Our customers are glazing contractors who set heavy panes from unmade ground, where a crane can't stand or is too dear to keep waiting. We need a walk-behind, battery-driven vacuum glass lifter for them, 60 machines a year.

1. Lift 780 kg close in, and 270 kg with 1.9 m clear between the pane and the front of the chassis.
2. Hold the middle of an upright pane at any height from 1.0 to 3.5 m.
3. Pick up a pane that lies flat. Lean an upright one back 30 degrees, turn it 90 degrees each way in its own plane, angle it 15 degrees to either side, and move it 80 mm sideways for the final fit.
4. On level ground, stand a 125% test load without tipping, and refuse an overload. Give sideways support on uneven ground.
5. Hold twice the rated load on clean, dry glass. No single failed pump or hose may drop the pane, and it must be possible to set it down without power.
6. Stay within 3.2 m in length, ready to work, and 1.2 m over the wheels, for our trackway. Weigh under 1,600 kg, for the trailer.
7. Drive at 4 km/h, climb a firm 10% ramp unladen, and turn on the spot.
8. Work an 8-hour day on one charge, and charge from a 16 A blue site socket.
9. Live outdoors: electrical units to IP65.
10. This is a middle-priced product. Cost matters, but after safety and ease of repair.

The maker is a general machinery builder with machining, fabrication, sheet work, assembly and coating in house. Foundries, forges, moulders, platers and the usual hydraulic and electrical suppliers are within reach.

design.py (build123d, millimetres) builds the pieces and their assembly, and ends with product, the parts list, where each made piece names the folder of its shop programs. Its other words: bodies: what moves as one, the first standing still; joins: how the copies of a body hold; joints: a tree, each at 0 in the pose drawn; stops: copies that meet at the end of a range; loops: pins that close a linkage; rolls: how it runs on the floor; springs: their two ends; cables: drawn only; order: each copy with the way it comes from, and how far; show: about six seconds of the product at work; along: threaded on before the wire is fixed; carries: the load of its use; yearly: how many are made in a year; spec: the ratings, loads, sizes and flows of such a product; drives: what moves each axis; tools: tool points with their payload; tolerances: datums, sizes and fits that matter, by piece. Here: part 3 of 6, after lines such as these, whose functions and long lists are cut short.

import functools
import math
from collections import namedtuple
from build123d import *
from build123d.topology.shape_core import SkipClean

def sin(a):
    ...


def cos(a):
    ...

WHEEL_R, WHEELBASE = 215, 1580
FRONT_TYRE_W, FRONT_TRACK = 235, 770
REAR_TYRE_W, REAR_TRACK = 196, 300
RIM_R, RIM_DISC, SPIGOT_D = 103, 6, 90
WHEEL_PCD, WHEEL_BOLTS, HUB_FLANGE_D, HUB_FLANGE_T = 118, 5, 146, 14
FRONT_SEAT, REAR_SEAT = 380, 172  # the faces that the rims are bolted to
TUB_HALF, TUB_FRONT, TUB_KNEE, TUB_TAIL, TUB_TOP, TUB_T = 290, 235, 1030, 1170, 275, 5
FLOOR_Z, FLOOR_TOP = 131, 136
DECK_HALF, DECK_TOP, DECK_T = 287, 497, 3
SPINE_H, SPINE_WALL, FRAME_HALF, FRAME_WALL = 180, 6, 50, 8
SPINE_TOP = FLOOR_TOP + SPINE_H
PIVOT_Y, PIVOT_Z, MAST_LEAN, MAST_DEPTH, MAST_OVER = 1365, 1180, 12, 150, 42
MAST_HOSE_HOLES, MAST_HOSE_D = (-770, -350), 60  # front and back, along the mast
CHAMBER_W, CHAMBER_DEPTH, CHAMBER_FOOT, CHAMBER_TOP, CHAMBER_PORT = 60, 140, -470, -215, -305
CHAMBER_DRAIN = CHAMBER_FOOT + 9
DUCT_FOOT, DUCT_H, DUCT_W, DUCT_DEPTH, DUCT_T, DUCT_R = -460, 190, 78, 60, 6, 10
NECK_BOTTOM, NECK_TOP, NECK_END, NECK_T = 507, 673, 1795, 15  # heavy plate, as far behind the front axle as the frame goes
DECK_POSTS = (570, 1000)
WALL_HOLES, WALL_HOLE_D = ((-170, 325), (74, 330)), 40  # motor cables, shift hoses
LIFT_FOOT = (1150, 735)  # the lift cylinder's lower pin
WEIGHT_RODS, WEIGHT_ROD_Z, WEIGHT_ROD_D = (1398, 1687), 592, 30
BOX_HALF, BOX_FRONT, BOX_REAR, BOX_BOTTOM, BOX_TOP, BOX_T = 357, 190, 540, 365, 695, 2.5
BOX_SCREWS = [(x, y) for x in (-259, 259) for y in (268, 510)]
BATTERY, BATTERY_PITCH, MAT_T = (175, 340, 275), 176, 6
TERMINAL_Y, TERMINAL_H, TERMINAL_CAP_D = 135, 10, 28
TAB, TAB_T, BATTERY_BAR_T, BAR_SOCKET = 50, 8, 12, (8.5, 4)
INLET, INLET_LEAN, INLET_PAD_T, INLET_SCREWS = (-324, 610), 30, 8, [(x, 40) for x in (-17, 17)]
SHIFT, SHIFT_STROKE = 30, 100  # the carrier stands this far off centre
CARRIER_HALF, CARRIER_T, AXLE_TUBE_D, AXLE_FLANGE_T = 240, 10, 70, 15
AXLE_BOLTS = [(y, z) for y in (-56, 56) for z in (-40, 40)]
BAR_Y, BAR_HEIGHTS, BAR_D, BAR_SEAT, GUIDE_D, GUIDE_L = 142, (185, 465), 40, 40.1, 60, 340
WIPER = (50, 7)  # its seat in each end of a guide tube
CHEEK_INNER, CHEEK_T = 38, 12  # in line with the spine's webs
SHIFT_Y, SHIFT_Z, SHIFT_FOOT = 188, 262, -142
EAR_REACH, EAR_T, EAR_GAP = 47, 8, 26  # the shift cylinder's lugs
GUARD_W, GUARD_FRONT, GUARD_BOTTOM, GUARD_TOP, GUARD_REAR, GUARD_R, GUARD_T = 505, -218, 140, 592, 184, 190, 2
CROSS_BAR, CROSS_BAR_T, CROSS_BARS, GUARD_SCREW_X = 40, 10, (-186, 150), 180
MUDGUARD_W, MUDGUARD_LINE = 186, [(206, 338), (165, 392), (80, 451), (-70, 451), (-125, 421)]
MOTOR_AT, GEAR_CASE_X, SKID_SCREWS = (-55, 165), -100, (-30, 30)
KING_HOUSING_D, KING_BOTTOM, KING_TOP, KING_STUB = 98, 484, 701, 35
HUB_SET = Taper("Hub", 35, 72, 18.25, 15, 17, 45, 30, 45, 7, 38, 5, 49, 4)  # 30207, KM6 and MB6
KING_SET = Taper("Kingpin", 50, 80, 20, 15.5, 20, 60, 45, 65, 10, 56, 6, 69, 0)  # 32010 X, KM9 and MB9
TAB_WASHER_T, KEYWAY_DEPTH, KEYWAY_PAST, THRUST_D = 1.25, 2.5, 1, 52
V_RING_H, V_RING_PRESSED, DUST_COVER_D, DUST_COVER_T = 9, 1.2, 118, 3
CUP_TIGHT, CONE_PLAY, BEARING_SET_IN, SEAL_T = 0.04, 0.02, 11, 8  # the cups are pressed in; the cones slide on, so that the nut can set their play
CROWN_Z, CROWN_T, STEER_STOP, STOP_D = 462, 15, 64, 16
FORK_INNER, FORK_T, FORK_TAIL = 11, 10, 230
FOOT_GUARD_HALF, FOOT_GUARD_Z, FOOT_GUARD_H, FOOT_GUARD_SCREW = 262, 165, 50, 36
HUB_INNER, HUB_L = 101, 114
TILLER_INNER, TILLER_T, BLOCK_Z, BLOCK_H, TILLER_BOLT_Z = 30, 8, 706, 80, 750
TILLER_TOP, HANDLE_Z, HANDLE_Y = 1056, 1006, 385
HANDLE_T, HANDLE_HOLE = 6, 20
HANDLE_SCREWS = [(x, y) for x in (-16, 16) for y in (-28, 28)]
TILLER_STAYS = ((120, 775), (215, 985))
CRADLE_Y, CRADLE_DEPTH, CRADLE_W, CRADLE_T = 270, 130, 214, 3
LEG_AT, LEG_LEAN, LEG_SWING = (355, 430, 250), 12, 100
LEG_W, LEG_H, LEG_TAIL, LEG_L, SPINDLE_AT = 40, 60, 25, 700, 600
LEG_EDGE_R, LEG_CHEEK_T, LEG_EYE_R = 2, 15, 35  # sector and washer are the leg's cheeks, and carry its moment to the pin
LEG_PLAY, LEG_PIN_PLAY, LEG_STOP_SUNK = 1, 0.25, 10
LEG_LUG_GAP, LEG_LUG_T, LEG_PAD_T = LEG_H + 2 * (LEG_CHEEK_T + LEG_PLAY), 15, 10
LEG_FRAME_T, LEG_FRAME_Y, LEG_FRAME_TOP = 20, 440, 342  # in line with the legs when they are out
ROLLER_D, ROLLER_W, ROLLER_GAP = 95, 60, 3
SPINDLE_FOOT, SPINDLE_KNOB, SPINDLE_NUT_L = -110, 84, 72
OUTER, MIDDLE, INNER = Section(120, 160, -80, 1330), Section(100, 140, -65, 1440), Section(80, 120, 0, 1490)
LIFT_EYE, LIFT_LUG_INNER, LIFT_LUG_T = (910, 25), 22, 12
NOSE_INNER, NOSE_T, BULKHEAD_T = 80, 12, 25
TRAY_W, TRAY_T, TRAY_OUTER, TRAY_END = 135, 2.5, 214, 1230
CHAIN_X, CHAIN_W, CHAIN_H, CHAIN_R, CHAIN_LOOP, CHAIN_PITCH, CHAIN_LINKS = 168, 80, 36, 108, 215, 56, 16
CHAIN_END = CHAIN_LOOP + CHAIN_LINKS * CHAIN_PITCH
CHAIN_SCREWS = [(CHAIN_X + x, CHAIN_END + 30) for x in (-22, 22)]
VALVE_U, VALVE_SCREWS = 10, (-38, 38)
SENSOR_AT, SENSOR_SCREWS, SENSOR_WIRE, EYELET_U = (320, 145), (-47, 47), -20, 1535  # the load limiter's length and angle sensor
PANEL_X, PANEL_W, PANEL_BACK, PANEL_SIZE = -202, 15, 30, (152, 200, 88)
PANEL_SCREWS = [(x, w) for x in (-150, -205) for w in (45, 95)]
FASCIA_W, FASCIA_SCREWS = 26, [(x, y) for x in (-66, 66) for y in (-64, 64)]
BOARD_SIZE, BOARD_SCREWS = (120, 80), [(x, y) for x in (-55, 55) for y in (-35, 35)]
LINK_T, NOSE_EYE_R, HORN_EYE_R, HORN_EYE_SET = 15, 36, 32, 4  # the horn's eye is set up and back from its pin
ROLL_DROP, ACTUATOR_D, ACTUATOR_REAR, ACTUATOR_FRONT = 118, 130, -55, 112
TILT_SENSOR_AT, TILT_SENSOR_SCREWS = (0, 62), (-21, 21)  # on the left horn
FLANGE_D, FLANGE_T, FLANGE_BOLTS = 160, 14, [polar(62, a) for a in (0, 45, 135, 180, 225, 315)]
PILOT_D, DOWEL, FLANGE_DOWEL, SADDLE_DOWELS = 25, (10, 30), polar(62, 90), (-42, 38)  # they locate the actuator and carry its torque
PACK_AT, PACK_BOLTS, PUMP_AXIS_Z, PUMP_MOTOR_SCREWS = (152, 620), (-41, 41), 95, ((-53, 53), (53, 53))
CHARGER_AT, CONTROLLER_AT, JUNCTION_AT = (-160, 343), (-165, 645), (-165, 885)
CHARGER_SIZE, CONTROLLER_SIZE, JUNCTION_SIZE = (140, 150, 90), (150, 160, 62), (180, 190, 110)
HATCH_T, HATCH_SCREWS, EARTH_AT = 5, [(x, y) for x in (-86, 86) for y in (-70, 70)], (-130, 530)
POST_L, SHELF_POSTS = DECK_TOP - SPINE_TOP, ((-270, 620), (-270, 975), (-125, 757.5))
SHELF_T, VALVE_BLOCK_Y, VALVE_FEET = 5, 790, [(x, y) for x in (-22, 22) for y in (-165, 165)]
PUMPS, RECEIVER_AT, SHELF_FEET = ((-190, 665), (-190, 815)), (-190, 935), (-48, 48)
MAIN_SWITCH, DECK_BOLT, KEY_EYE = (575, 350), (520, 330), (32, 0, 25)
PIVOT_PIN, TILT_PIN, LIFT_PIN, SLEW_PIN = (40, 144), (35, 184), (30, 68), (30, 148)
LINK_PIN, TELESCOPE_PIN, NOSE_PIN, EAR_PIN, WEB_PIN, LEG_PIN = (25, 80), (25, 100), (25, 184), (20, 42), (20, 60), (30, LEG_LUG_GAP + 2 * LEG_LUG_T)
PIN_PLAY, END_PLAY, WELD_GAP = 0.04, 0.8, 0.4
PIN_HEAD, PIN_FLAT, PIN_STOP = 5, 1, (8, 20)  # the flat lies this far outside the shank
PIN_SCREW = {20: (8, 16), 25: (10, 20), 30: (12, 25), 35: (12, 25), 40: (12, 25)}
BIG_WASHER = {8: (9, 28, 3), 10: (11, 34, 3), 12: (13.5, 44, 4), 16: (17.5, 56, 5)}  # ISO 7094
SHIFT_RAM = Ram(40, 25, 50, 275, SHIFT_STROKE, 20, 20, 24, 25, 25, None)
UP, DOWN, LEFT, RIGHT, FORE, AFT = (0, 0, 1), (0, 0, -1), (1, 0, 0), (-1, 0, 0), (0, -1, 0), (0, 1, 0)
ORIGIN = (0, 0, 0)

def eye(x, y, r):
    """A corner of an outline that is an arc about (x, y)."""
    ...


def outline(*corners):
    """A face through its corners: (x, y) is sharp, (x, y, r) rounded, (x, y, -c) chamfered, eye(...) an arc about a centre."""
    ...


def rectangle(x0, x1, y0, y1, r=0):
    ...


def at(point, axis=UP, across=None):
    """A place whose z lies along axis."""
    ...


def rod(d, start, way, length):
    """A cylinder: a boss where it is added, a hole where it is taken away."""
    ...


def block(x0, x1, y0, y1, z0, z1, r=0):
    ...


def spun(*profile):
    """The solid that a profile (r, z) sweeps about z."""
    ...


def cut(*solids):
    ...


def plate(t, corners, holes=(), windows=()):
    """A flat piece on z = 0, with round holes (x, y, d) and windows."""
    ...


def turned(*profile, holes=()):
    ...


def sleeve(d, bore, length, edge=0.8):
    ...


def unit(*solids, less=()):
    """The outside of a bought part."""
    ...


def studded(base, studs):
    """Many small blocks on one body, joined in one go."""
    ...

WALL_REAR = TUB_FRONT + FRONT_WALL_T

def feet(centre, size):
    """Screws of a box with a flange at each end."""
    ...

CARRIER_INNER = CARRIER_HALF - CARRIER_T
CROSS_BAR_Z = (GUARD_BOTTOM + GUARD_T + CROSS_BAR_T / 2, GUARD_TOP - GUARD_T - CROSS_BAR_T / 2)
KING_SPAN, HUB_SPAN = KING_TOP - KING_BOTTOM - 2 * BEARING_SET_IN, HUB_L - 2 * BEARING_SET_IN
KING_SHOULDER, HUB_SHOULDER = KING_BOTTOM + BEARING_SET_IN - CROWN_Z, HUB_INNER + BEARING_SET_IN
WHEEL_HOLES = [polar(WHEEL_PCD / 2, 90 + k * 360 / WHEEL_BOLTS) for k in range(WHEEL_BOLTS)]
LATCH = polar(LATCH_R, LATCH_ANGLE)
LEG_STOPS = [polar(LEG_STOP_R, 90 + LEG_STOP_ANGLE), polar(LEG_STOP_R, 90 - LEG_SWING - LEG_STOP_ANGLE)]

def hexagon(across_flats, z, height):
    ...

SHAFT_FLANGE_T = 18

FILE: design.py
def make_actuator_shaft():
    back = ACTUATOR_FRONT - SHAFT_FLANGE_T
    pilot = [((PILOT_D - PIN_PLAY) / 2, ACTUATOR_FRONT), ((PILOT_D - PIN_PLAY) / 2, ACTUATOR_FRONT + 12, -1), (0, ACTUATOR_FRONT + 12)]
    return unit(spun((0, back - 130.9), (40, back - 130.9), (40, back), (75, back), (75, ACTUATOR_FRONT, -1), *pilot), block(-8, 8, -50, 0, 0, 30),
                less=[*(rod(12, (x, y, back), UP, SHAFT_FLANGE_T) for x, y in FLANGE_BOLTS), rod(DOWEL[0] + PIN_PLAY, (*FLANGE_DOWEL, back), UP, SHAFT_FLANGE_T)])


# ---------------------------------------------------------------- bought: transaxle and wheels

AXLE_TUBE_END = FRONT_SEAT - HUB_FLANGE_T - 1
MOTOR_X = (GEAR_CASE_X + 50, 178)


def make_transaxle():
    """The gear case, with the differential, and the two axle tubes."""
    case = Solid.extrude(Plane.YZ.offset(GEAR_CASE_X - 50) * outline(eye(0, 0, 98), eye(*MOTOR_AT, 76)), (100, 0, 0))
    flanges = [block(*sorted((s * (CARRIER_INNER - AXLE_FLANGE_T), s * CARRIER_INNER)), -70, 70, -56, 56) for s in (-1, 1)]
    foot = 107 - WHEEL_R
    return unit(case.chamfer(8, None, case.edges().filter_by(lambda e: abs(e.tangent_at(0.5).X) < 0.5)), rod(AXLE_TUBE_D, (-AXLE_TUBE_END, 0, 0), LEFT, 2 * AXLE_TUBE_END), *flanges, block(GEAR_CASE_X - 25, GEAR_CASE_X + 25, -45, 45, foot, -60, 6),
                less=[*(rod(40.1, (s * AXLE_TUBE_END, 0, 0), (-s, 0, 0), 200) for s in (-1, 1)), *(rod(12, (s * CARRIER_INNER, y, z), (-s, 0, 0), AXLE_FLANGE_T) for s in (-1, 1) for y, z in AXLE_BOLTS),
                      *(rod(8, (GEAR_CASE_X, y, foot), UP, 18) for y in SKID_SCREWS)])


def make_drive_motor():
    length = MOTOR_X[1] - MOTOR_X[0]
    shell = spun((0, 0), (75, 0), (75, 18), (72, 18), (72, length - 40), (75, length - 40), (75, length, -5), (0, length))
    return unit(shell, *(rod(10, (x, 0, length - 20), AFT, 90) for x in (-20, 20)))


def make_drive_brake():
    return turned((0, 0), (58, 0), (58, 10), (52, 10), (52, 14), (58, 14), (58, 36, -3), (0, 36))


def make_half_shaft():
    spigot = SPIGOT_D / 2 - 0.1
    return turned((0, -214.9), (20, -214.9), (20, -HUB_FLANGE_T), (HUB_FLANGE_D / 2, -HUB_FLANGE_T, -1), (HUB_FLANGE_D / 2, 0, -1), (spigot, 0), (spigot, 14, -2), (24, 14), (24, 30, 5), (0, 30),
                  holes=[rod(12, (x, y, 0), DOWN, HUB_FLANGE_T) for x, y in WHEEL_HOLES])


def rim(width, centre):
    bead = width / 2 - 20
    half = [(RIM_R - 14, bead - 34, 6), (RIM_R - 3, bead - 22, 6), (RIM_R - 3, bead + 3, 3), (RIM_R + 11, bead + 3), (RIM_R + 13, bead + 8), (RIM_R + 16, bead + 7), (RIM_R + 13, bead), (RIM_R, bead), (RIM_R, bead - 24), (RIM_R - 11, bead - 36)]
    barrel = spun(*((c[0], centre + c[1], *c[2:]) for c in half), *((c[0], centre - c[1], *c[2:]) for c in half[::-1]))
    return unit(barrel, rod(2 * RIM_R - 25, ORIGIN, UP, RIM_DISC), less=[rod(SPIGOT_D + 0.2, ORIGIN, UP, RIM_DISC), *(rod(13, (x, y, 0), UP, RIM_DISC) for x, y in WHEEL_HOLES)])


TREAD = 7

def tyre(width, centre, pitches, rows):
    """rows: how far from the middle, how far round in pitches, and the corners of a block (along, across)."""
    bead, shoulder = width / 2 - 20, width / 2 - 9

    def crown(s):
        return WHEEL_R - TREAD - 0.5 - 19 * abs(s / shoulder) ** 3

    half = [(RIM_R, bead), (RIM_R + 13, bead), (RIM_R + 22, width / 2 - 8, 20), (160, width / 2 + 2, 90), *((crown(f * shoulder), f * shoulder) for f in (1, 0.72, 0.4))]
    with BuildPart() as carcass:
        with BuildSketch(Plane.XZ):
            add(outline(*((c[0], centre + c[1], *c[2:]) for c in half), *((c[0], centre - c[1], *c[2:]) for c in half[::-1])))
        revolve(axis=Axis.Z)
    blocks = []
    for s, phase, corners in rows:
        slope = (crown(s + 1) - crown(s - 1)) / 2
        seat = Plane((crown(s) - 5, 0, centre + s), x_dir=AFT, z_dir=(1, 0, -slope))
        lug = Solid.extrude(seat * outline(*corners), seat.z_dir * (TREAD + 5))
        blocks += [lug.moved(Rot(0, 0, (k + phase) * 360 / pitches)) for k in range(pitches)]
    return studded(carcass.part, blocks)


FRONT_OFFSET, REAR_OFFSET = FRONT_TRACK / 2 - FRONT_SEAT, REAR_TRACK / 2 - REAR_SEAT


def make_front_rim():
    return rim(FRONT_TYRE_W, FRONT_OFFSET)


def make_rear_rim():
    return rim(REAR_TYRE_W, REAR_OFFSET)


def make_front_tyre():
    bricks = [[(x * cos(a) - y * sin(a), x * sin(a) + y * cos(a)) for x, y in rectangle(-15.5, 15.5, -6.5, 6.5)] for a in (45, -45)]
    return tyre(FRONT_TYRE_W, FRONT_OFFSET, 48, [(26.4 * (k - 3.5), 0.25 + k % 2 / 2, bricks[k % 2]) for k in range(8)])


def make_rear_tyre():
    chevron = [(-18, -17), (-8, 0), (-18, 17), (10, 17), (20, 0), (10, -17)]
    return tyre(REAR_TYRE_W, REAR_OFFSET, 36, [(0, 0.5, rectangle(-14, 14, -12, 12)), *((s * 34, 0, chevron) for s in (-1, 1)), *((s * 71, 0.5, rectangle(-13, 13, -15, 15)) for s in (-1, 1))])


# ---------------------------------------------------------------- bought: tiller head, remote, drag chain, panel


def make_tiller_head():
    with BuildPart() as head:
        add(block(-46, 46, -44, 150, 0, 78, 14))
        fillet(head.edges().group_by(Axis.Z)[-1], 12)
        for s in (-1, 1):
            path = Edge.make_spline([Vector(s * x, y, z) for x, y, z in ((30, 112, 52), (100, 112, 50), (165, 96, 24), (188, 52, 12), (148, 2, 16), (30, -14, 30))], tangents=[Vector(s, 0, 0), Vector(-s, 0, 0)])
            add(Solid.sweep(Face(Wire.make_circle(19, Plane(path @ 0, z_dir=path % 0))), path))
        cut(*(rod(8, (x, y, 0), UP, 16) for x, y in HANDLE_SCREWS), rod(HANDLE_HOLE + 4, ORIGIN, UP, 30))
    return head.part


def make_belly_button():
    with BuildPart() as button:
        with BuildSketch(Plane.YZ):
            add(outline((150, 2), (168, 2, 6), (178, 45, 60), (168, 90, 16), (110, 88, 4), (110, 78), (150, 78)))
        extrude(amount=41, both=True)
        add([spun((0, -25), (3.5, -25, 3), (3.5, 25, 3), (0, 25)).moved(at((0, y, z), LEFT)) for y, z in ((173.5, 28), (176, 45), (174, 62))])
    return button.part


def make_throttle_wing():
    with BuildPart() as wing:
        with BuildSketch(Plane.XZ.offset(-132)):
            add(outline((46, 14, 4), (92, 10, 5), (92, 26, 4), (70, 34, 8), (70, 68, 8), (92, 74, 4), (92, 88, 5), (46, 86, 4)))
        extrude(amount=-22)
        add(block(46, 50, 100, 134, 74, 84))
    return wing.part


def make_remote_case():
    with BuildPart() as case:
        add(block(-102, 102, -56, 56, 0, 88, 22))
        fillet(case.edges().group_by(Axis.Z)[0], 8)
        with BuildSketch(Plane.YZ):
            add(outline((-52, 88), (40, 88), (-10, 150, 14), (-52, 150, 10)))
        extrude(amount=84, both=True)
        cut(block(-72, 72, -40, 60, 88, 160))
        add([block(x - 8, x + 8, -22, -12, 88, 132, 3) for x in (-55, -33, -11, 11, 33, 55)])
        add([rod(d, (x, 36, 88), UP, h) for x in (-56, 56) for d, h in ((14, 5), (5, 18))])
    return case.part


def make_remote_bumper():
    """It stands higher round both ends."""
    return unit(plate(28, rectangle(-110, 110, -61, 61, 28), windows=[rectangle(-102, 102, -56, 56, 22)]), less=[block(-76, 76, -70, 70, 18, 28)])


def make_remote_stop():
    return turned((0, 0), (9, 0), (9, 8), (15, 8), (15, 20, 4), (0, 20))


def make_drag_chain():
    """Drawn as one piece with the boom drawn in, from its fixed end to the last link."""
    low, high = TRAY_W + CHAIN_H / 2, TRAY_W + CHAIN_H / 2 + 2 * CHAIN_R
    joints = [(CHAIN_LOOP + k * CHAIN_PITCH, low) for k in range(CHAIN_LINKS + 1, 0, -1)] + [(CHAIN_LOOP - CHAIN_R * sin(30 * k), low + CHAIN_R - CHAIN_R * cos(30 * k)) for k in range(7)]
    joints += [(CHAIN_LOOP + k * CHAIN_PITCH, high) for k in range(1, CHAIN_LINKS + 1)]
    half, parts = CHAIN_H / 2, []
    for k, (a, b) in enumerate(zip(joints, joints[1:])):
        link, inset = Location((*a, 0), (0, 0, math.degrees(math.atan2(b[1] - a[1], b[0] - a[0])))), 3 * (k % 2)
        cheek = outline(*rectangle(-14, CHAIN_PITCH + 14, 0.5 - half, half - 0.5, -9))
        parts += [Solid.extrude(cheek.moved(Pos(0, 0, z)), (0, 0, 4)).moved(link) for z in (inset, CHAIN_W - 4 - inset)]
        parts += [block(17, CHAIN_PITCH - 17, y, y + 4, 1, CHAIN_W - 1).moved(link) for y in (-half, half - 4)]
    return studded(chain_foot(joints[0][0], TRAY_W, -10), parts)


def chain_foot(u, w, start):
    return unit(block(u + start, u + 44, w, w + 4, 1, CHAIN_W - 1), less=[rod(5.5, (u + 30, w, CHAIN_X + CHAIN_W / 2 - x), AFT, 4) for x, _ in CHAIN_SCREWS])


def make_chain_end():
    """The moving end of the drag chain."""
    w = TRAY_W + 2 * CHAIN_R
    return unit(chain_foot(CHAIN_END, w, 14), *(block(CHAIN_END + 14, CHAIN_END + 44, w, w + CHAIN_H, z, z + 4) for z in (1, CHAIN_W - 5)))


SENSOR_NOSE, SENSOR_PLUG, SENSOR_SOCKET = (52, SENSOR_WIRE, NOSE_INNER + NOSE_T + 3 - OUTER.w / 2), (-52, 20, 25), (0, 52, 25)
TILT_SENSOR_PLUG = (0, 28, 12)


def make_boom_sensor():
    """Its wire runs out to the nose."""
    return unit(block(-55, 55, -20, 20, 0, 5, 6), block(-38, 38, -38, 38, 0, 46, 16), rod(12, SENSOR_NOSE, RIGHT, 24), rod(14, SENSOR_PLUG, LEFT, 24), rod(14, SENSOR_SOCKET, FORE, 24), less=[rod(5.5, (u, 0, 0), UP, 5) for u in SENSOR_SCREWS])


def make_tilt_sensor():
    return unit(block(-28, 28, -14, 14, 0, 4, 6), block(-14, 14, -14, 14, 0, 22, 3), rod(12, TILT_SENSOR_PLUG, FORE, 16), less=[rod(5.5, (u, 0, 0), UP, 4) for u in TILT_SENSOR_SCREWS])


VALVE_LEADS = [(-14, y, 45) for y in (-26, -12)]


def make_valve_switch():
    """Its contacts are shut only with the spool drawn right back."""
    return unit(block(-11, 11, -33, 3, 38, 52, 2), *(rod(8, lead, LEFT, 4) for lead in VALVE_LEADS))


def make_slide_valve():
    return unit(block(-46, 46, -35, 35, 0, 7, 4), block(-30, 30, -35, 35, 0, 38), *(rod(14, (x, -50, 16), AFT, 100) for x in (-18, 18)), rod(8, (0, 22, 38), UP, 10), rod(18, (0, 22, 48), UP, 8),
                less=[rod(10.1, (0, -35, 28), AFT, 70), *(rod(5.5, (x, 0, 0), UP, 7) for x in VALVE_SCREWS)])


VALVE_TRAVEL = 15


def make_valve_spool():
    return unit(rod(10, (0, -35 - VALVE_TRAVEL, 28), AFT, 175), rod(16, (0, -41 - VALVE_TRAVEL, 28), AFT, 6), rod(16, (0, 35, 28), AFT, 6), Solid.make_sphere(14).moved(Pos(0, 130, 28)))


BOARD_Z, PANEL_GLAND, SENSOR_GLAND, VALVE_GLAND_Z = 14, (-24, -72), (-86, 45), 32


def round_the_opening(grow, z0, z1):
    x, y = 68 + grow, 65 + grow
    return Solid.extrude(outline(*rectangle(-x, x, FASCIA_W - y, FASCIA_W + y, -15 - 0.6 * grow)).moved(Pos(0, 0, z0)), (0, 0, z1 - z0))


def make_panel_case():
    x, y, deep = PANEL_SIZE[0] / 2, PANEL_SIZE[1] / 2, PANEL_SIZE[2]
    with BuildPart() as case:
        add(block(-x, x, -y, y, 0, deep, 10))
        cut(round_the_opening(0, 8, deep), block(-66, 66, 6 - y, -38, 8, deep - 5), round_the_opening(4.6, deep - 1.5, deep) - round_the_opening(1.2, deep - 1.5, deep))
        add([rod(8, (bx, FASCIA_W + by, 8), UP, BOARD_Z - 8) for bx, by in BOARD_SCREWS] + [rod(36, (*PANEL_GLAND, deep), UP, 14)])
        cut(*(rod(3, (bx, FASCIA_W + by, BOARD_Z), DOWN, 9) for bx, by in BOARD_SCREWS), *(rod(4, (sx, FASCIA_W + sy, deep), DOWN, 12) for sx, sy in FASCIA_SCREWS),
            *(rod(5, (PANEL_X - sx, w - PANEL_W, 0), UP, 7) for sx, w in PANEL_SCREWS), rod(14, (*PANEL_GLAND, deep - 6), UP, 20), *(rod(4, (-x, -60 - 14 * k, z), LEFT, 12) for k in (0, 1) for z in (45, VALVE_GLAND_Z)),
            rod(5, (-x, *SENSOR_GLAND), LEFT, 12))
        cut(block(-x, x, -y, y, deep - 22, deep - 21) - block(1 - x, x - 1, 1 - y, y - 1, deep - 22, deep - 21, 9), block(-x, x, -50, -49, deep - 1, deep))  # the seams of its two covers
        add([block(s * (x - 14) - 12, s * (x - 14) + 12, end * y - 3, end * y + 3, deep - 34, deep - 4, 2) for s in (-1, 1) for end in (-1, 1)])  # hinges and catches
    return case.part


def make_panel_gasket():
    """Drawn free; the fascia squeezes it by a quarter."""
    floor = PANEL_SIZE[2] - 1.5
    return unit(round_the_opening(3.9, floor, floor + 2), less=[round_the_opening(1.9, floor, floor + 2)])


def make_stop_body():
    return turned((0, -13), (11, -13), (11, 0), (21, 0), (21, 1.5), (14.75, 1.5), (14.75, 11, 1.2), (0, 11))


def make_stop_head():
    return turned((0, 11), (9, 11), (9, 20), (20, 20, 1.5), (20, 39, 9), (0, 39))


def make_stop_contacts():
    return unit(block(-15, 15, -15, 15, -19, -13, 2), block(-10, 10, -19, 19, -47, -19))


def make_panel_nut():
    return turned((11, -8), (14.5, -8), (14.5, -2), (11, -2))


def make_alarm_lamp():
    return turned((0, -40), (10, -40), (10, -14), (11, -14), (11, 0), (15, 0), (15, 14, 5), (0, 14))


def make_battery_meter():
    return turned((0, -36), (26, -36), (26, 0), (29, 0), (29, 6, 2), (23, 6), (23, 4), (0, 4))


def make_meter_ring():
    return turned((26, -9), (30, -9), (30, -2), (26, -2))


def make_vacuum_switch():
    return unit(block(-18, 18, -15, 15, 0, 6, 2), block(-15, 15, -12, 12, -30, 0), rod(8, (0, 0, -30), DOWN, 10), less=[block(-12, 12, -2, 10, 5, 6)])


def make_switch_clip():
    return plate(6, rectangle(-18, 18, -15, 15, 2), windows=[rectangle(-15, 15, -12, 12)])


# ---------------------------------------------------------------- bought: the equipment under the covers


def make_battery():
    x, y, h = BATTERY[0] / 2, BATTERY[1] / 2, BATTERY[2]
    return unit(block(-x + 1.5, x - 1.5, -y + 1.5, y - 1.5, 0, h - 25, 8), block(-x, x, -y, y, h - 25, h, 8), *(rod(20, (0, s * TERMINAL_Y, h), UP, TERMINAL_H) for s in (-1, 1)),
                less=[rod(8, (0, s * TERMINAL_Y, h + TERMINAL_H), DOWN, 14) for s in (-1, 1)])


def capped_stud(height):
    """Its stud screws into a battery's terminal."""
    return turned((0, -10), (4, -10), (4, 0), (10.5, 0), (10.5, -7), (TERMINAL_CAP_D / 2, -7), (TERMINAL_CAP_D / 2, height, 4), (0, height))


def make_battery_fuse():
    return capped_stud(22)


def make_terminal_bolt():
    return capped_stud(12)


FILTER_AT, HAND_PUMP_AT, HAND_PUMP_M = (25, 150, 205), (30, 0, 165), 27
PUMP_LEVER, LEVER_CLIPS, CLIP_H = (18, 400), [(82, y, 170) for y in (80, 280)], 14


def make_power_pack():
    """The pump's centre block and the tank."""
    return unit(block(-62, 62, -35, 35, 0, 165), block(-82, 82, 35, 335, 10, 205, 16), rod(40, (-40, 300, 205), UP, 22),
                less=[*(rod(10, (x, 0, 0), UP, 20) for x in PACK_BOLTS), *(rod(6, (x, -35, PUMP_AXIS_Z + z), AFT, 14) for x, z in PUMP_MOTOR_SCREWS), rod(20, FILTER_AT, DOWN, 14),
                      rod(HAND_PUMP_M, HAND_PUMP_AT, DOWN, 28), *(rod(5, place, RIGHT, 8) for place in LEVER_CLIPS)])


def make_hand_pump():
    """A screw-in cartridge. Its lever goes into the upright socket, with the deck lid off."""
    return unit(rod(HAND_PUMP_M, ORIGIN, DOWN, 24), hexagon(36, 0, 14), rod(32, ORIGIN, UP, 50), block(-12, 12, -28, 16, 50, 76, 4), rod(26, (0, -14, 76), UP, 50), less=[rod(PUMP_LEVER[0] + 0.5, (0, -14, 126), DOWN, 45)])


def make_lever_clip():
    """Its jaws are drawn as they sit on the lever."""
    d = PUMP_LEVER[0]
    return unit(rod(5, ORIGIN, DOWN, 6), block(-8, 8, -6, 6, 0, 4), rod(d + 4, (-8, 0, CLIP_H), LEFT, 16), less=[rod(d, (-8, 0, CLIP_H), LEFT, 16), block(-8, 8, -7.5, 7.5, CLIP_H, 2 * CLIP_H)])


def make_pump_lever():
    return sleeve(PUMP_LEVER[0], PUMP_LEVER[0] - 5, PUMP_LEVER[1], 0.5)


def make_pump_motor():
    flange = Solid.extrude(outline(eye(0, 0, 62), *(eye(x, y, 9) for x, y in PUMP_MOTOR_SCREWS)), (0, 0, 6))
    return unit(spun((0, 0), (60, 0), (60, 200), (58, 200), (58, 230, 12), (0, 230)), flange, rod(50, (0, 50, 100), AFT, 63), less=[rod(6.6, (x, y, 0), UP, 6) for x, y in PUMP_MOTOR_SCREWS])


def make_oil_filter():
    return turned((0, -12), (10, -12), (10, 0), (24, 0), (24, 22), (38, 22), (38, 120, 10), (0, 120))


def make_valve_block():
    parts = [block(-32, 32, -177, 177, 0, 6, 6), block(-40, 40, -148, 148, 6, 60)]
    for k in range(7):
        y = 41 * (k - 3)
        parts += [block(-34, 34, y - 19, y + 19, 60, 105), rod(36, (-92, y, 83), LEFT, 184), rod(12, (-98, y, 83), LEFT, 196), *(block(x - 12, x + 12, y - 12, y + 12, 95, 128) for x in (-64, 64))]
    return unit(*parts, less=[rod(6.6, (x, y, 0), UP, 6) for x, y in VALVE_FEET])


def flanged_box(size, fins=0):
    x, y, h = size[0] / 2, size[1] / 2, size[2]
    grooves = [block(c - 3, c + 3, -y, y, h - 16, h) for c in ((k - (fins - 1) / 2) * 12 for k in range(fins))]
    return unit(block(-x, x, -y - 20, y + 20, 0, 4, 6), block(-x, x, -y, y, 4, h, 6), less=grooves + [rod(5.5, (sx, sy, 0), UP, 4) for sx, sy in feet((0, 0), size)])


CHARGER_GLAND, GLAND_H = (-54, 40), 16


def make_charger():
    return unit(flanged_box(CHARGER_SIZE, 9), rod(20, (*CHARGER_GLAND, CHARGER_SIZE[2] - GLAND_H), UP, 2 * GLAND_H))


def make_traction_controller():
    return unit(flanged_box(CONTROLLER_SIZE), *(rod(16, (x, 55, CONTROLLER_SIZE[2]), UP, 14) for x in (-48, -16, 16, 48)))


def make_junction_box():
    return flanged_box(JUNCTION_SIZE)


def shelf_foot(*solids):
    return unit(block(-40, 40, -57, 57, 0, 4, 6), *solids, less=[rod(5.5, (0, y, 0), UP, 4) for y in SHELF_FEET])


def make_vacuum_pump():
    return shelf_foot(block(-30, 30, -25, 25, 4, 20), rod(62, (-70, 0, 45), LEFT, 100), block(20, 72, -34, 34, 12, 95, 8))


def make_vacuum_filter():
    return turned((0, 0), (17, 0), (17, 14), (14, 14), (14, 50, 6), (0, 50))


def make_radio_receiver():
    return shelf_foot(block(-70, 70, -38, 38, 4, 62, 8), rod(8, (-55, 0, 62), UP, 70))


def make_main_switch():
    return unit(Solid.extrude(outline(eye(0, -34, 9), eye(24, 0, 2), eye(0, 34, 9), eye(-24, 0, 2)), (0, 0, 4)), rod(46, ORIGIN, UP, 4), rod(43, ORIGIN, DOWN, 42), rod(24, ORIGIN, UP, 12),
                *(rod(10, (x, 0, -42), DOWN, 16) for x in (-11, 11)), less=[rod(12.1, ORIGIN, UP, 12), block(-2.05, 2.05, -8.6, 8.6, 0, 3.1), *(rod(5.5, (0, y, 0), UP, 4) for y in (-34, 34))])


def make_switch_boot():
    """Stretched over the switch's back, it shuts in both studs; its bore is drawn free, 3% under."""
    outlets = [rod(11.2, (x, 0, -53), way, 30) for x, way in ((-11, AFT), (-11, FORE), (11, FORE))]
    return turned((0, -64), (23.5, -64, 4), (23.5, -30), (20.85, -30), (20.85, -62, 2), (0, -62), holes=outlets)


def make_switch_key():
    """Turned on: its lugs lie in the switch's rotor, behind the collar."""
    return unit(block(-2, 2, -8.5, 8.5, 0, 3), rod(12, ORIGIN, UP, 18), block(-12, 40, -4, 4, 16, 34, 3), less=[rod(4, Vector(KEY_EYE) - Vector(0, 4, 0), AFT, 8)])


def make_mains_inlet():
    """Its mouth leans outward, so that the coupler and its cable pass behind the main switch's key; the coupler's locking ring turns above the deck. The cap is drawn shut."""
    root, way = Vector(0, -16, 36), Vector(0, -cos(INLET_LEAN), sin(INLET_LEAN))
    return unit(block(-28, 28, -48, 48, 0, 4, 6), block(-25, 25, -30, 32, 4, 62, 6), rod(44, root, way, 62), rod(62, root + way * 44, way, 24), rod(20, (0, 32, 33), AFT, GLAND_H),
                less=[rod(5.5, (x, y, 0), UP, 4) for x, y in INLET_SCREWS])


# ---------------------------------------------------------------- where each copy goes, in the order of assembly

PLACES, BODIES, JOINS, ORDER, SCREWS = {}, {"chassis": []}, [], [], {}
bench = [ORDER]
SIDES = (1, -1)  # left, right
HAND = {1: "left", -1: "right"}


def point(place, *xyz):
    return tuple(round(v, 3) for v in (place * Pos(*xyz)).position)


def way_of(place, local=UP):
    return tuple(round(v, 6) for v in (place * Pos(*local)).position - place.position)


def copy(body, piece, place):
    PLACES.setdefault(piece, []).append(place)
    name = f"{piece}-{len(PLACES[piece])}"
    BODIES.setdefault(body, []).append(name)
    return name


def join(kind, these, those):
    JOINS.extend([a, b, kind] for a in these for b in those)


def step(names, way, travel, **more):
    bench[-1].append({"put": names, **({"from": list(way), "travel": travel} if bench[-1] and way else {}), **more})
    return names


def fit(body, piece, *places, way=UP, travel=60, along=None, more=None, **joins):
    """Puts copies of a piece, one a step. way is in the product's frame; along, if given, in the piece's."""
    names = [step([copy(body, piece, place)], way_of(place, along) if along else way, travel, **(more or {}))[0] for place in places]
    for kind, others in joins.items():
        join(kind, names, others)
    return names


def fit_unit(parts, way, travel):
    """The parts of one bought unit go in together."""
    return step([copy(*part) for part in parts], way, travel)


def screws(body, piece, size, places, **more):
    SCREWS[piece] = size
    return fit(body, piece, *places, along=UP, travel=size[2] + 5, **more)


class group:
    """What is built on a bench of its own, and then brought in as one."""

    def __init__(self, name, way=None, travel=0, **more):
        self.name, self.way, self.travel, self.more = name, way, travel, more

    def __enter__(self):
        bench.append([])

    def __exit__(self, *_):
        steps = bench.pop()
        bench[-1].append({"group": self.name, "steps": steps})
        step(["@" + self.name], self.way, self.travel, **self.more)


def side(x):
    """For plates drawn in (y, z)."""
    return Location(Plane.YZ.offset(x))


def across(y):
    """For plates drawn in (x, z); they lie in front of y."""
    return Location(Plane.XZ.offset(-y))


def sides(inner, t, centre=0):
    return [side(centre + inner), side(centre - inner - t)]


def on_boom(u, w, x=0):
    return x, PIVOT_Y - u, PIVOT_Z + w


def boom_side(x):
    """For plates drawn in (u, w); they lie to the right of x."""
    return at(on_boom(0, 0, x), RIGHT, FORE)


def boom_sides(inner, t, start=(0, 0), toward=None):
    turn = math.degrees(math.atan2(toward[1] - start[1], toward[0] - start[0])) if toward else 0
    return [boom_side(x) * Pos(*start) * Rot(0, 0, turn) for x in (inner + t, -inner)]


def end_screw_and_washer(body, place, m, length):
    fit(body, f"Washer M{m}", place, along=UP, travel=20)
    return locked(body, m, length, [place * Pos(0, 0, BIG_WASHER[m][2])])


FLATS = {}


def fit_pin_stop(body, size, centre, axis, toward, lug, piece="Pin stop"):
    """The block is welded on the lug that the pin's head lies on, and the head's flat looks toward it."""
    FLATS[centre] = toward
    fit(body, piece, at(centre, axis, toward) * Pos(size[0] / 2 + PIN_FLAT + 0.4, 0, size[1] / 2), along=UP, travel=10, weld=lug)


def fit_pin(body, piece, size, centre, axis):
    d, grip = size
    head = at(centre, axis, FLATS.get(centre)) * Pos(0, 0, grip / 2)
    names = fit(body, piece, head, along=UP, travel=grip + 5)
    end_screw_and_washer(body, head * Pos(0, 0, -grip - END_PLAY) * Rot(180, 0, 0), *PIN_SCREW[d])
    return names


BUSHES = {"Bush 40": (40, 44, 40), "Bush 35": (35, 39, 30), "Bush 25": (25, 28, 25), "Link bush": (25, 28, LINK_T)}


def bush_both_ends(body, piece, centre, axis, length, boss):
    for s in SIDES:
        fit(body, piece, at(centre, Vector(axis) * s) * Pos(0, 0, length / 2 - BUSHES[piece][2]), along=UP, travel=BUSHES[piece][2] + 10, press=boss)


RAMS = {}


def fit_ram(name, ram, bodies, foot, tip, ports, way, travel):
    line = Vector(tip) - Vector(foot)
    place = at(foot, Vector(ports) - line.normalized() * line.normalized().dot(Vector(ports)), line)
    RAMS[name] = dict(ram=ram, place=place, out=line.length - ram.closed, foot=foot, tip=tip)
    return fit_unit([(bodies[0], f"{name} cylinder barrel", place), (bodies[1], f"{name} cylinder rod", place * Pos(RAMS[name]["out"], 0, 0))], way, travel)


def fit_bearings(taper, housing_body, shaft_body, housing, ends):
    """ends: the mouths of the housing, looking out. The first has the seal."""
    depth = BEARING_SET_IN + taper.t
    for end in ends:
        seat = end * Pos(0, 0, -depth)
        cup, _ = fit_unit([(housing_body, f"{taper.name} bearing cup", seat), (shaft_body, f"{taper.name} bearing cone", seat)], way_of(end), depth + 5)
        join("press", [cup], housing)
    fit(housing_body, f"{taper.name} seal", ends[0] * Rot(180, 0, 0), along=DOWN, travel=15, press=housing)


def fit_lock_nut(taper, cone, travel):
    """cone: the outer cone's face, with x toward the keyway. The nut sets the play, and a tab locks it."""
    if taper.thrust_t:
        fit("steering", f"{taper.name} washer", cone, along=UP, travel=travel)
    fit("steering", f"{taper.name} tab washer", cone * Pos(0, 0, taper.thrust_t), along=UP, travel=travel)
    fit("steering", f"{taper.name} nut", cone * Pos(0, 0, taper.thrust_t + TAB_WASHER_T), along=UP, travel=travel)


def locked(body, m, length, places):
    """Button heads up to M6, hexagon heads above."""
    return screws(body, f"Screw M{m}x{length}, thread lock", ("ISO7380" if m <= 6 else "ISO4017", m, length), places)


def bolted(body, places, grip, path=None):
    """M5 screws through thin sheet, with nuts."""
    screws(body, "Screw M5x16", ("ISO7380", 5, 16), places)
    fit(body, "Nut M5", *(place * Pos(0, 0, -grip) * Rot(180, 0, 0) for place in places), **({"way": None, "more": {"path": path}} if path else {"along": UP, "travel": 15}))


MAST = Location((0, PIVOT_Y, PIVOT_Z), (-MAST_LEAN, 0, 0))
KING = Pos(0, WHEELBASE, 0)
LEGS = {s: Location((s * LEG_AT[0], *LEG_AT[1:]), (0, s * LEG_LEAN, 0)) for s in SIDES}
SPINDLES = {s: LEGS[s] * Pos(0, SPINDLE_AT, 0) * Rot(LEG_LEAN, 0, 0) for s in SIDES}
CHAMBERS = {s: MAST * Rot(0, 0, 90 - 90 * s) * Pos(FRAME_HALF + CHAMBER_W / 2, 0, 0) for s in SIDES}


def leg_plate(s, z, t):
    """The right leg takes the left one's plates, turned over."""
    return LEGS[s] * (Pos(0, 0, z) if s > 0 else Pos(0, 0, z + t) * Rot(0, 180, 0))


# The chassis is MAG-welded in a jig and powder coated
floor = fit("chassis", "Floor plate", Pos(0, 0, FLOOR_Z))
spine = fit("chassis", "Spine", at((0, WALL_REAR, FLOOR_TOP + SPINE_H / 2), FORE, LEFT), weld=floor)
mast = fit("chassis", "Mast", MAST, way=AFT, weld=floor + spine)
front_wall = fit("chassis", "Front wall", across(WALL_REAR), way=FORE, weld=floor + spine)
frames = [fit("chassis", "Frame plate", place, way=(s, 0, 0), weld=spine + mast)[0] for s, place in zip(SIDES, sides(FRAME_HALF, NECK_T))]
fit("chassis", "Weight rod", *(at((0, y, WEIGHT_ROD_Z), LEFT) for y in WEIGHT_RODS), way=LEFT, travel=320, weld=frames)
neck = fit("chassis", "Neck bottom", KING * Pos(0, 0, NECK_BOTTOM - NECK_T), way=DOWN, weld=frames)
neck += fit("chassis", "Neck top", KING * Pos(0, 0, NECK_TOP), way=AFT, travel=480, weld=frames)
king_housing = fit("chassis", "Kingpin housing", KING * Pos(0, 0, KING_BOTTOM), travel=230, weld=neck)
steer_stop = fit("chassis", "Stop pin", KING * Pos(0, -STEER_STOP, CROWN_Z + 2), way=DOWN, weld=neck[:1])
fit("chassis", "Rear lug", across(NECK_END + 10), way=AFT, weld=neck[1:])
fit("chassis", "Mast cap", MAST * Pos(0, 0, MAST_OVER), weld=mast)
pivot_boss = fit("chassis", "Pivot boss", at(on_boom(0, 0, 1 - OUTER.w / 2), LEFT), way=LEFT, travel=125, weld=mast)
fit("chassis", "Hose duct", MAST * Pos(0, MAST_DEPTH / 2, DUCT_FOOT), way=AFT, weld=mast)
mast_lugs = fit("chassis", "Mast lug", *(p * Pos(*LIFT_FOOT) * Rot(0, 0, -MAST_LEAN) for p in sides(LIFT_LUG_INNER, LIFT_LUG_T)), way=FORE, weld=mast)
fit_pin_stop("chassis", LIFT_PIN, (0, *LIFT_FOOT), LEFT, AFT, mast_lugs[:1])
fit("chassis", "Deck post", *(Pos(0, y, SPINE_TOP) for y in DECK_POSTS), weld=spine)
fit("chassis", "Deck post", *(Pos(x, y, FLOOR_TOP) for x, y in SHELF_POSTS), weld=floor)
leg_frame = fit("chassis", "Leg frame", across(LEG_FRAME_Y + LEG_FRAME_T / 2), travel=200, weld=floor + spine)
cheeks = fit("chassis", "Guide cheek", *sides(CHEEK_INNER, CHEEK_T), way=FORE, weld=front_wall)
guides = fit("chassis", "Guide tube", *(at((0, BAR_Y, z), LEFT) for z in BAR_HEIGHTS), way=LEFT, travel=300, weld=cheeks)
EAR_LEVELS = (EAR_GAP / 2, -EAR_GAP / 2 - EAR_T)
fit("chassis", "Cylinder ear", *(Pos(SHIFT_FOOT, SHIFT_Y, SHIFT_Z + z) for z in EAR_LEVELS), way=FORE, weld=front_wall)
leg_stops, decks = {}, []
for s in SIDES:
    out = (s, 0, 0)
    with group(f"{HAND[s]} vacuum chamber", out, 40):
        chamber = fit("chassis", "Vacuum chamber", CHAMBERS[s])
        fit("chassis", "Chamber floor", CHAMBERS[s] * Pos(0, 0, CHAMBER_FOOT - 4), along=DOWN, weld=chamber)
        fit("chassis", "Chamber roof", CHAMBERS[s] * Pos(0, 0, CHAMBER_TOP) * Rot(0, 45, 0), along=UP, weld=chamber)
    join("weld", chamber, mast)
    wall = fit("chassis", "Tub side", Pos(0, 0, (FLOOR_TOP + TUB_TOP) / 2) * Rot(0, 90 - 90 * s, 0), way=out, weld=floor + front_wall + leg_frame)
    pad = fit("chassis", "Leg pad", side(s * (TUB_HALF + LEG_PAD_T / 2) - LEG_PAD_T / 2), way=out, weld=wall + leg_frame)
    deck = fit("chassis", f"{HAND[s].title()} deck side", Pos(0, 0, TUB_TOP), travel=80, weld=wall + front_wall)
    decks += deck
    fit("chassis", "Box tab", *(Pos(x, y, BOX_BOTTOM - TAB_T) for x, y in BOX_SCREWS if x * s > 0), weld=deck)
    lug = fit("chassis", "Lower leg lug", leg_plate(s, -LEG_LUG_GAP / 2 - LEG_LUG_T, LEG_LUG_T), way=out, weld=pad)
    leg_stops[s] = fit("chassis", "Stop pin", *(LEGS[s] * Pos(s * x, y, -LEG_LUG_GAP / 2 - LEG_STOP_SUNK) for x, y in LEG_STOPS), along=DOWN, weld=lug)
    fit("chassis", "Upper leg lug", leg_plate(s, LEG_LUG_GAP / 2, LEG_LUG_T), way=out, weld=pad)
fit("chassis", "Deck tail", Pos(0, 0, DECK_TOP), way=FORE, travel=150, weld=decks)
bush_both_ends("chassis", "Bush 40", on_boom(0, 0), LEFT, OUTER.w - 2, pivot_boss)
for z, guide in zip(BAR_HEIGHTS, guides):
    bush_both_ends("chassis", "Bush 40", (0, BAR_Y, z), LEFT, GUIDE_L - 2 * WIPER[1], [guide])
    fit("chassis", "Bar wiper", *(at((s * (GUIDE_L / 2 - WIPER[1]), BAR_Y, z), (s, 0, 0)) for s in SIDES), along=UP, travel=15, press=[guide])
fit("chassis", "Wall grommet", *(at((x, WALL_REAR, z), FORE) for x, z in WALL_HOLES), way=FORE, travel=15)
fit("chassis", "Mast grommet", *(MAST * at((0, s * (MAST_DEPTH / 2 - FRAME_WALL), z), (0, s, 0)) for s, z in zip((-1, 1), MAST_HOSE_HOLES)), along=UP, travel=15)


def on_chamber(s, end, z, across=None):
    """A place on a chamber's rear or front wall, looking out."""
    return MAST * at((s * (FRAME_HALF + CHAMBER_W / 2), end * CHAMBER_DEPTH / 2, z), (0, end, 0), across)


CHAMBER_ELBOWS = {(s, end): on_chamber(s, end, CHAMBER_PORT, (-s * sin(25), 0, cos(25)) if end > 0 else DOWN) for s in SIDES for end in (1, -1)}
fit("chassis", "Hose elbow", *CHAMBER_ELBOWS.values(), along=UP, travel=12)
fit("chassis", "Drain plug", *(on_chamber(s, end, CHAMBER_DRAIN) for s, end in CHAMBER_ELBOWS), along=UP, travel=12)

# Front axle and side shift
SHIFT_TIP = (SHIFT + CARRIER_INNER - EAR_REACH, SHIFT_Y, SHIFT_Z)
fit_ram("Shift", SHIFT_RAM, ("chassis", "axle"), (SHIFT_FOOT, SHIFT_Y, SHIFT_Z), SHIFT_TIP, FORE, LEFT, 300)
fit_pin("chassis", "Ear pin", EAR_PIN, RAMS["Shift"]["foot"], UP)
AXLE = Pos(SHIFT, 0, WHEEL_R)
FRONT_HUBS = {s: at((SHIFT + s * FRONT_SEAT, 0, WHEEL_R), (s, 0, 0)) for s in SIDES}
MOTOR = AXLE * at((MOTOR_X[0], *MOTOR_AT), LEFT, AFT)

with group("front axle", FORE, 450):
    carrier = fit("axle", "Carrier side", sides(CARRIER_INNER, CARRIER_T, SHIFT)[0])
    bars = fit("axle", "Carrier bar", *(at((SHIFT, y, z), LEFT, way) for y, z, way in zip(CROSS_BARS, CROSS_BAR_Z, (FORE, AFT))), way=RIGHT, weld=carrier)
    fit("axle", "Cylinder ear", *(Pos(SHIFT_TIP) * Pos(0, 0, z) * Rot(0, 0, -90) for z in EAR_LEVELS), way=RIGHT, weld=carrier)
    carrier += fit("axle", "Carrier side", sides(CARRIER_INNER, CARRIER_T, SHIFT)[1], way=RIGHT, weld=bars)
    for s, plate_ in zip(SIDES, carrier):
        fit("axle", "Mudguard", side(SHIFT + s * (CARRIER_HALF + MUDGUARD_W / 2)), way=(s, 0, 0), weld=[plate_])
    fit_unit([("axle", "Transaxle", AXLE), ("axle", "Drive motor", MOTOR), ("axle", "Drive brake", MOTOR * Pos(0, 0, MOTOR_X[1] - MOTOR_X[0])),
              *((f"{HAND[s]} front wheel", "Half shaft", FRONT_HUBS[s]) for s in SIDES)], DOWN, 360)
    locked("axle", 12, 25, [AXLE * at((s * CARRIER_HALF, y, z), (s, 0, 0)) for s in SIDES for y, z in AXLE_BOLTS])
    fit("axle", "Skid plate", side(SHIFT + GEAR_CASE_X), way=DOWN)
    locked("axle", 8, 16, [at((SHIFT + GEAR_CASE_X, y, 103), DOWN) for y in SKID_SCREWS])
for z in BAR_HEIGHTS:
    fit("axle", "Guide bar", at((SHIFT, BAR_Y, z), LEFT), way=LEFT, travel=2 * CARRIER_HALF + 200)
    for s in SIDES:
        end_screw_and_washer("axle", at((SHIFT + s * CARRIER_HALF, BAR_Y, z), (s, 0, 0)), 16, 30)
fit_pin("axle", "Ear pin", EAR_PIN, SHIFT_TIP, UP)
fit("axle", "Front guard", side(SHIFT), way=FORE, travel=420)
locked("axle", 6, 12, [at((SHIFT + s * GUARD_SCREW_X, y, z), way) for y, z, way in zip(CROSS_BARS, (GUARD_BOTTOM, GUARD_TOP), (DOWN, UP)) for s in SIDES])


def fit_wheel(body, end, seat):
    fit_unit([(body, f"{end} rim", seat), (body, f"{end} tyre", seat)], way_of(seat), 260)
    screws(body, "Wheel bolt, thread lock", ("ISO4017", 12, 20), [seat * Pos(x, y, RIM_DISC) for x, y in WHEEL_HOLES])


for s in SIDES:
    fit_wheel(f"{HAND[s]} front wheel", "Front", FRONT_HUBS[s])

# Steering
fit_bearings(KING_SET, "chassis", "steering", king_housing, [KING * at((0, 0, KING_BOTTOM), DOWN), KING * at((0, 0, KING_TOP), UP)])
with group("fork", DOWN, 330):
    crown = fit("steering", "Fork crown", KING * Pos(0, 0, CROWN_Z))
    kingpin = fit("steering", "Kingpin", KING * Pos(0, 0, CROWN_Z), weld=crown)
    forks = fit("steering", "Fork plate", *(KING * p for p in sides(FORK_INNER, FORK_T)), way=DOWN, weld=crown)
    fit("steering", "Rear axle", KING * at((0, 0, WHEEL_R), LEFT, AFT), way=LEFT, travel=260, weld=forks)
    fit("steering", "Fork end", across(WHEELBASE + FORK_TAIL + 10) * Pos(0, FOOT_GUARD_Z), way=AFT, weld=forks)
fit_lock_nut(KING_SET, KING * Pos(0, 0, KING_TOP - BEARING_SET_IN), 110)
for s in SIDES:
    wheel, out = f"{HAND[s]} rear wheel", (s, 0, 0)
    hub = KING * at((s * HUB_INNER, 0, WHEEL_R), out)
    with group(f"{HAND[s]} hub", out, 130):
        hub_body = fit(wheel, "Rear hub", hub)
        fit_bearings(HUB_SET, wheel, "steering", hub_body, [hub * Rot(180, 0, 0), hub * Pos(0, 0, HUB_L)])
    fit_lock_nut(HUB_SET, KING * at((s * (HUB_SHOULDER + HUB_SPAN), 0, WHEEL_R), out, AFT), 20)
    fit(wheel, "Hub cap", hub * Pos(0, 0, HUB_L), way=out, travel=20, press=hub_body)
    fit_wheel(wheel, "Rear", hub * Pos(0, 0, REAR_SEAT - HUB_INNER))
fit("steering", "Foot guard", KING * Pos(0, FORK_TAIL + 10, FOOT_GUARD_Z), way=AFT, travel=120)
locked("steering", 10, 20, [KING * at((s * FOOT_GUARD_SCREW, FORK_TAIL + 16, FOOT_GUARD_Z + FOOT_GUARD_H / 2), AFT) for s in SIDES])
fit("chassis", "Kingpin V-ring", KING * Pos(0, 0, BLOCK_Z - DUST_COVER_T - V_RING_H), travel=100, press=king_housing)
fit("steering", "Dust cover", KING * Pos(0, 0, BLOCK_Z - DUST_COVER_T), travel=90, glue=kingpin)
HANDLE, REMOTE = KING * Pos(0, HANDLE_Y, HANDLE_Z), KING * Pos(0, CRADLE_Y, TILLER_TOP + CRADLE_T)
with group("tiller", UP, 90):
    tiller = fit("steering", "Tiller plate", KING * sides(TILLER_INNER, TILLER_T)[0])
    between = fit("steering", "Tiller block", KING * Pos(0, 0, BLOCK_Z), way=RIGHT, weld=tiller)
    between += fit("steering", "Tiller stay", *(KING * at((-TILLER_INNER, y, z), LEFT) for y, z in TILLER_STAYS), way=RIGHT, weld=tiller)
    tiller += fit("steering", "Tiller plate", KING * sides(TILLER_INNER, TILLER_T)[1], way=RIGHT, weld=between)
    fit("steering", "Handle plate", HANDLE * Pos(0, 0, -HANDLE_T), weld=tiller)
    cradle = fit("steering", "Remote cradle", KING * Pos(0, CRADLE_Y, TILLER_TOP), weld=tiller)
screws("steering", "Tiller bolt", ("ISO4017", 10, 90), [KING * at((TILLER_INNER + TILLER_T, 0, TILLER_BOLT_Z), LEFT)])
fit("steering", "Nut M10", KING * at((-TILLER_INNER - TILLER_T, 0, TILLER_BOLT_Z), RIGHT), way=RIGHT, travel=20)
fit("steering", "Tiller grommet", HANDLE * Rot(180, 0, 0), way=DOWN, travel=12)
fit_unit([("steering", "Tiller head", HANDLE), ("steering", "Belly button", HANDLE), ("steering", "Throttle wing", HANDLE), ("steering", "Throttle wing", HANDLE * Pos(0, 0, 98) * Rot(0, 180, 0))], UP, 80)
locked("steering", 8, 16, [HANDLE * at((x, y, -HANDLE_T), DOWN) for x, y in HANDLE_SCREWS])

# Support legs: cheeks and lugs are welded all round with 8 mm fillets, and the pins are greased
for s in SIDES:
    leg, along_leg = f"{HAND[s]} leg", LEGS[s] * at(ORIGIN, AFT, LEFT)
    with group(leg, way_of(LEGS[s], (s, 0.7, 0)), 150):
        tube = fit(leg, "Leg tube", along_leg)
        fit(leg, "Leg sector", leg_plate(s, LEG_H / 2, LEG_CHEEK_T), way=way_of(LEGS[s]), weld=tube)
        fit(leg, "Leg washer", LEGS[s] * Pos(0, 0, -LEG_H / 2 - LEG_CHEEK_T), along=DOWN, weld=tube)
        fit(leg, "Spindle nut", SPINDLES[s], along=UP, travel=80, weld=tube)
        tip = fit(leg, "Leg end", along_leg * Pos(0, 0, LEG_L), way=AFT, weld=tube)
        fit(leg, "Roller axle", along_leg * Pos(0, 0, LEG_L), way=AFT, weld=tip)
        fit(f"{HAND[s]} roller", "Leg roller", along_leg * Pos(0, 0, LEG_L + 8 + ROLLER_GAP), way=AFT)
        end_screw_and_washer(leg, along_leg * Pos(0, 0, LEG_L + 8 + ROLLER_GAP + ROLLER_W - 13.5), *PIN_SCREW[20])
        spindle = fit(f"{HAND[s]} spindle", "Leg spindle", SPINDLES[s], along=DOWN, travel=150)
        fit(f"{HAND[s]} spindle", "Spindle knob", SPINDLES[s] * Pos(0, 0, SPINDLE_KNOB), along=UP, travel=30)
    fit_pin("chassis", "Leg pin", LEG_PIN, point(LEGS[s], 0, 0, 0), way_of(LEGS[s]))
    latch = LEGS[s] * Pos(s * LATCH[0], LATCH[1], LEG_LUG_GAP / 2 + LEG_LUG_T)
    fit_unit([("chassis", "Latch body", latch), (f"{HAND[s]} latch", "Latch plunger", latch)], way_of(latch), 25)

# The equipment bay
PACK = Pos(*PACK_AT, FLOOR_TOP)
PUMP_MOTOR = PACK * at((0, -35, PUMP_AXIS_Z), FORE, LEFT)
with group("power pack", path=[[0, 100, 0], [0, 0, 380]]):
    fit("chassis", "Power pack", PACK)
    fit("chassis", "Hand pump", PACK * Pos(HAND_PUMP_AT), travel=35)
    lever_clips = fit("chassis", "Lever clip", *(PACK * at(place, LEFT, AFT) for place in LEVER_CLIPS), along=UP, travel=12)
    fit("chassis", "Pump lever", PACK * at(Vector(LEVER_CLIPS[0]) + Vector(CLIP_H, -170, 0), AFT), way=AFT, travel=PUMP_LEVER[1], clamp=lever_clips)
    fit("chassis", "Pump motor", PUMP_MOTOR, way=FORE, travel=30)
    screws("chassis", "Pump motor screw", ("ISO4762", 6, 16), [PUMP_MOTOR * Pos(x, y, 6) for x, y in PUMP_MOTOR_SCREWS])
    fit("chassis", "Oil filter", PACK * Pos(FILTER_AT), travel=30)
locked("chassis", 10, 20, [at((PACK_AT[0] + x, PACK_AT[1], FLOOR_Z), DOWN) for x in PACK_BOLTS])
CHARGER = Pos(*CHARGER_AT, FLOOR_Z) * Rot(0, 0, 90)  # it lies across, so that the floor is whole under the leg frame
CHARGER_REAR = CHARGER_AT[1] + CHARGER_SIZE[0] / 2
with group("charger", DOWN, 115):
    fit("chassis", "Charger hatch", CHARGER * Pos(0, 0, -HATCH_T))
    fit("chassis", "Charger", CHARGER, travel=20)
    locked("chassis", 5, 10, [CHARGER * Pos(x, y, 4) for x, y in feet((0, 0), CHARGER_SIZE)])
locked("chassis", 5, 10, [CHARGER * at((x, y, -HATCH_T), DOWN) for x, y in HATCH_SCREWS])
fit("chassis", "Earth lug", Pos(*EARTH_AT, FLOOR_TOP), travel=380)  # on bare metal
locked("chassis", 5, 6, [Pos(*EARTH_AT, FLOOR_TOP + 1)])
for piece, centre, size in (("Traction controller", CONTROLLER_AT, CONTROLLER_SIZE), ("Junction box", JUNCTION_AT, JUNCTION_SIZE)):
    fit("chassis", piece, Pos(*centre, FLOOR_TOP), travel=380)
    locked("chassis", 5, 10, [Pos(x, y, FLOOR_TOP + 4) for x, y in feet(centre, size)])
fit("chassis", "Valve block", Pos(0, VALVE_BLOCK_Y, SPINE_TOP), travel=200)
locked("chassis", 6, 12, [Pos(x, VALVE_BLOCK_Y + y, SPINE_TOP + 6) for x, y in VALVE_FEET])
SWITCH = at((-DECK_HALF, *MAIN_SWITCH), RIGHT, AFT) * Rot(0, 0, 180)
main_switch = fit_unit([("chassis", "Main switch", SWITCH), ("chassis", "Switch key", SWITCH)], RIGHT, 70)
bolted("chassis", [SWITCH * Pos(0, y, 4) for y in (-34, 34)], 4 + DECK_T, [[75, 0, 0], [0, 0, 220]])
fit("chassis", "Switch boot", SWITCH, way=None, more={"path": [[35, 0, 0], [0, 0, 200]]}, press=main_switch[:1])
bolted("chassis", [at((DECK_HALF, *DECK_BOLT), LEFT)], DECK_T, [[-20, 0, 0], [0, 60, 0], [0, 0, 220]])
SHELF_TOP = FLOOR_TOP + POST_L + SHELF_T
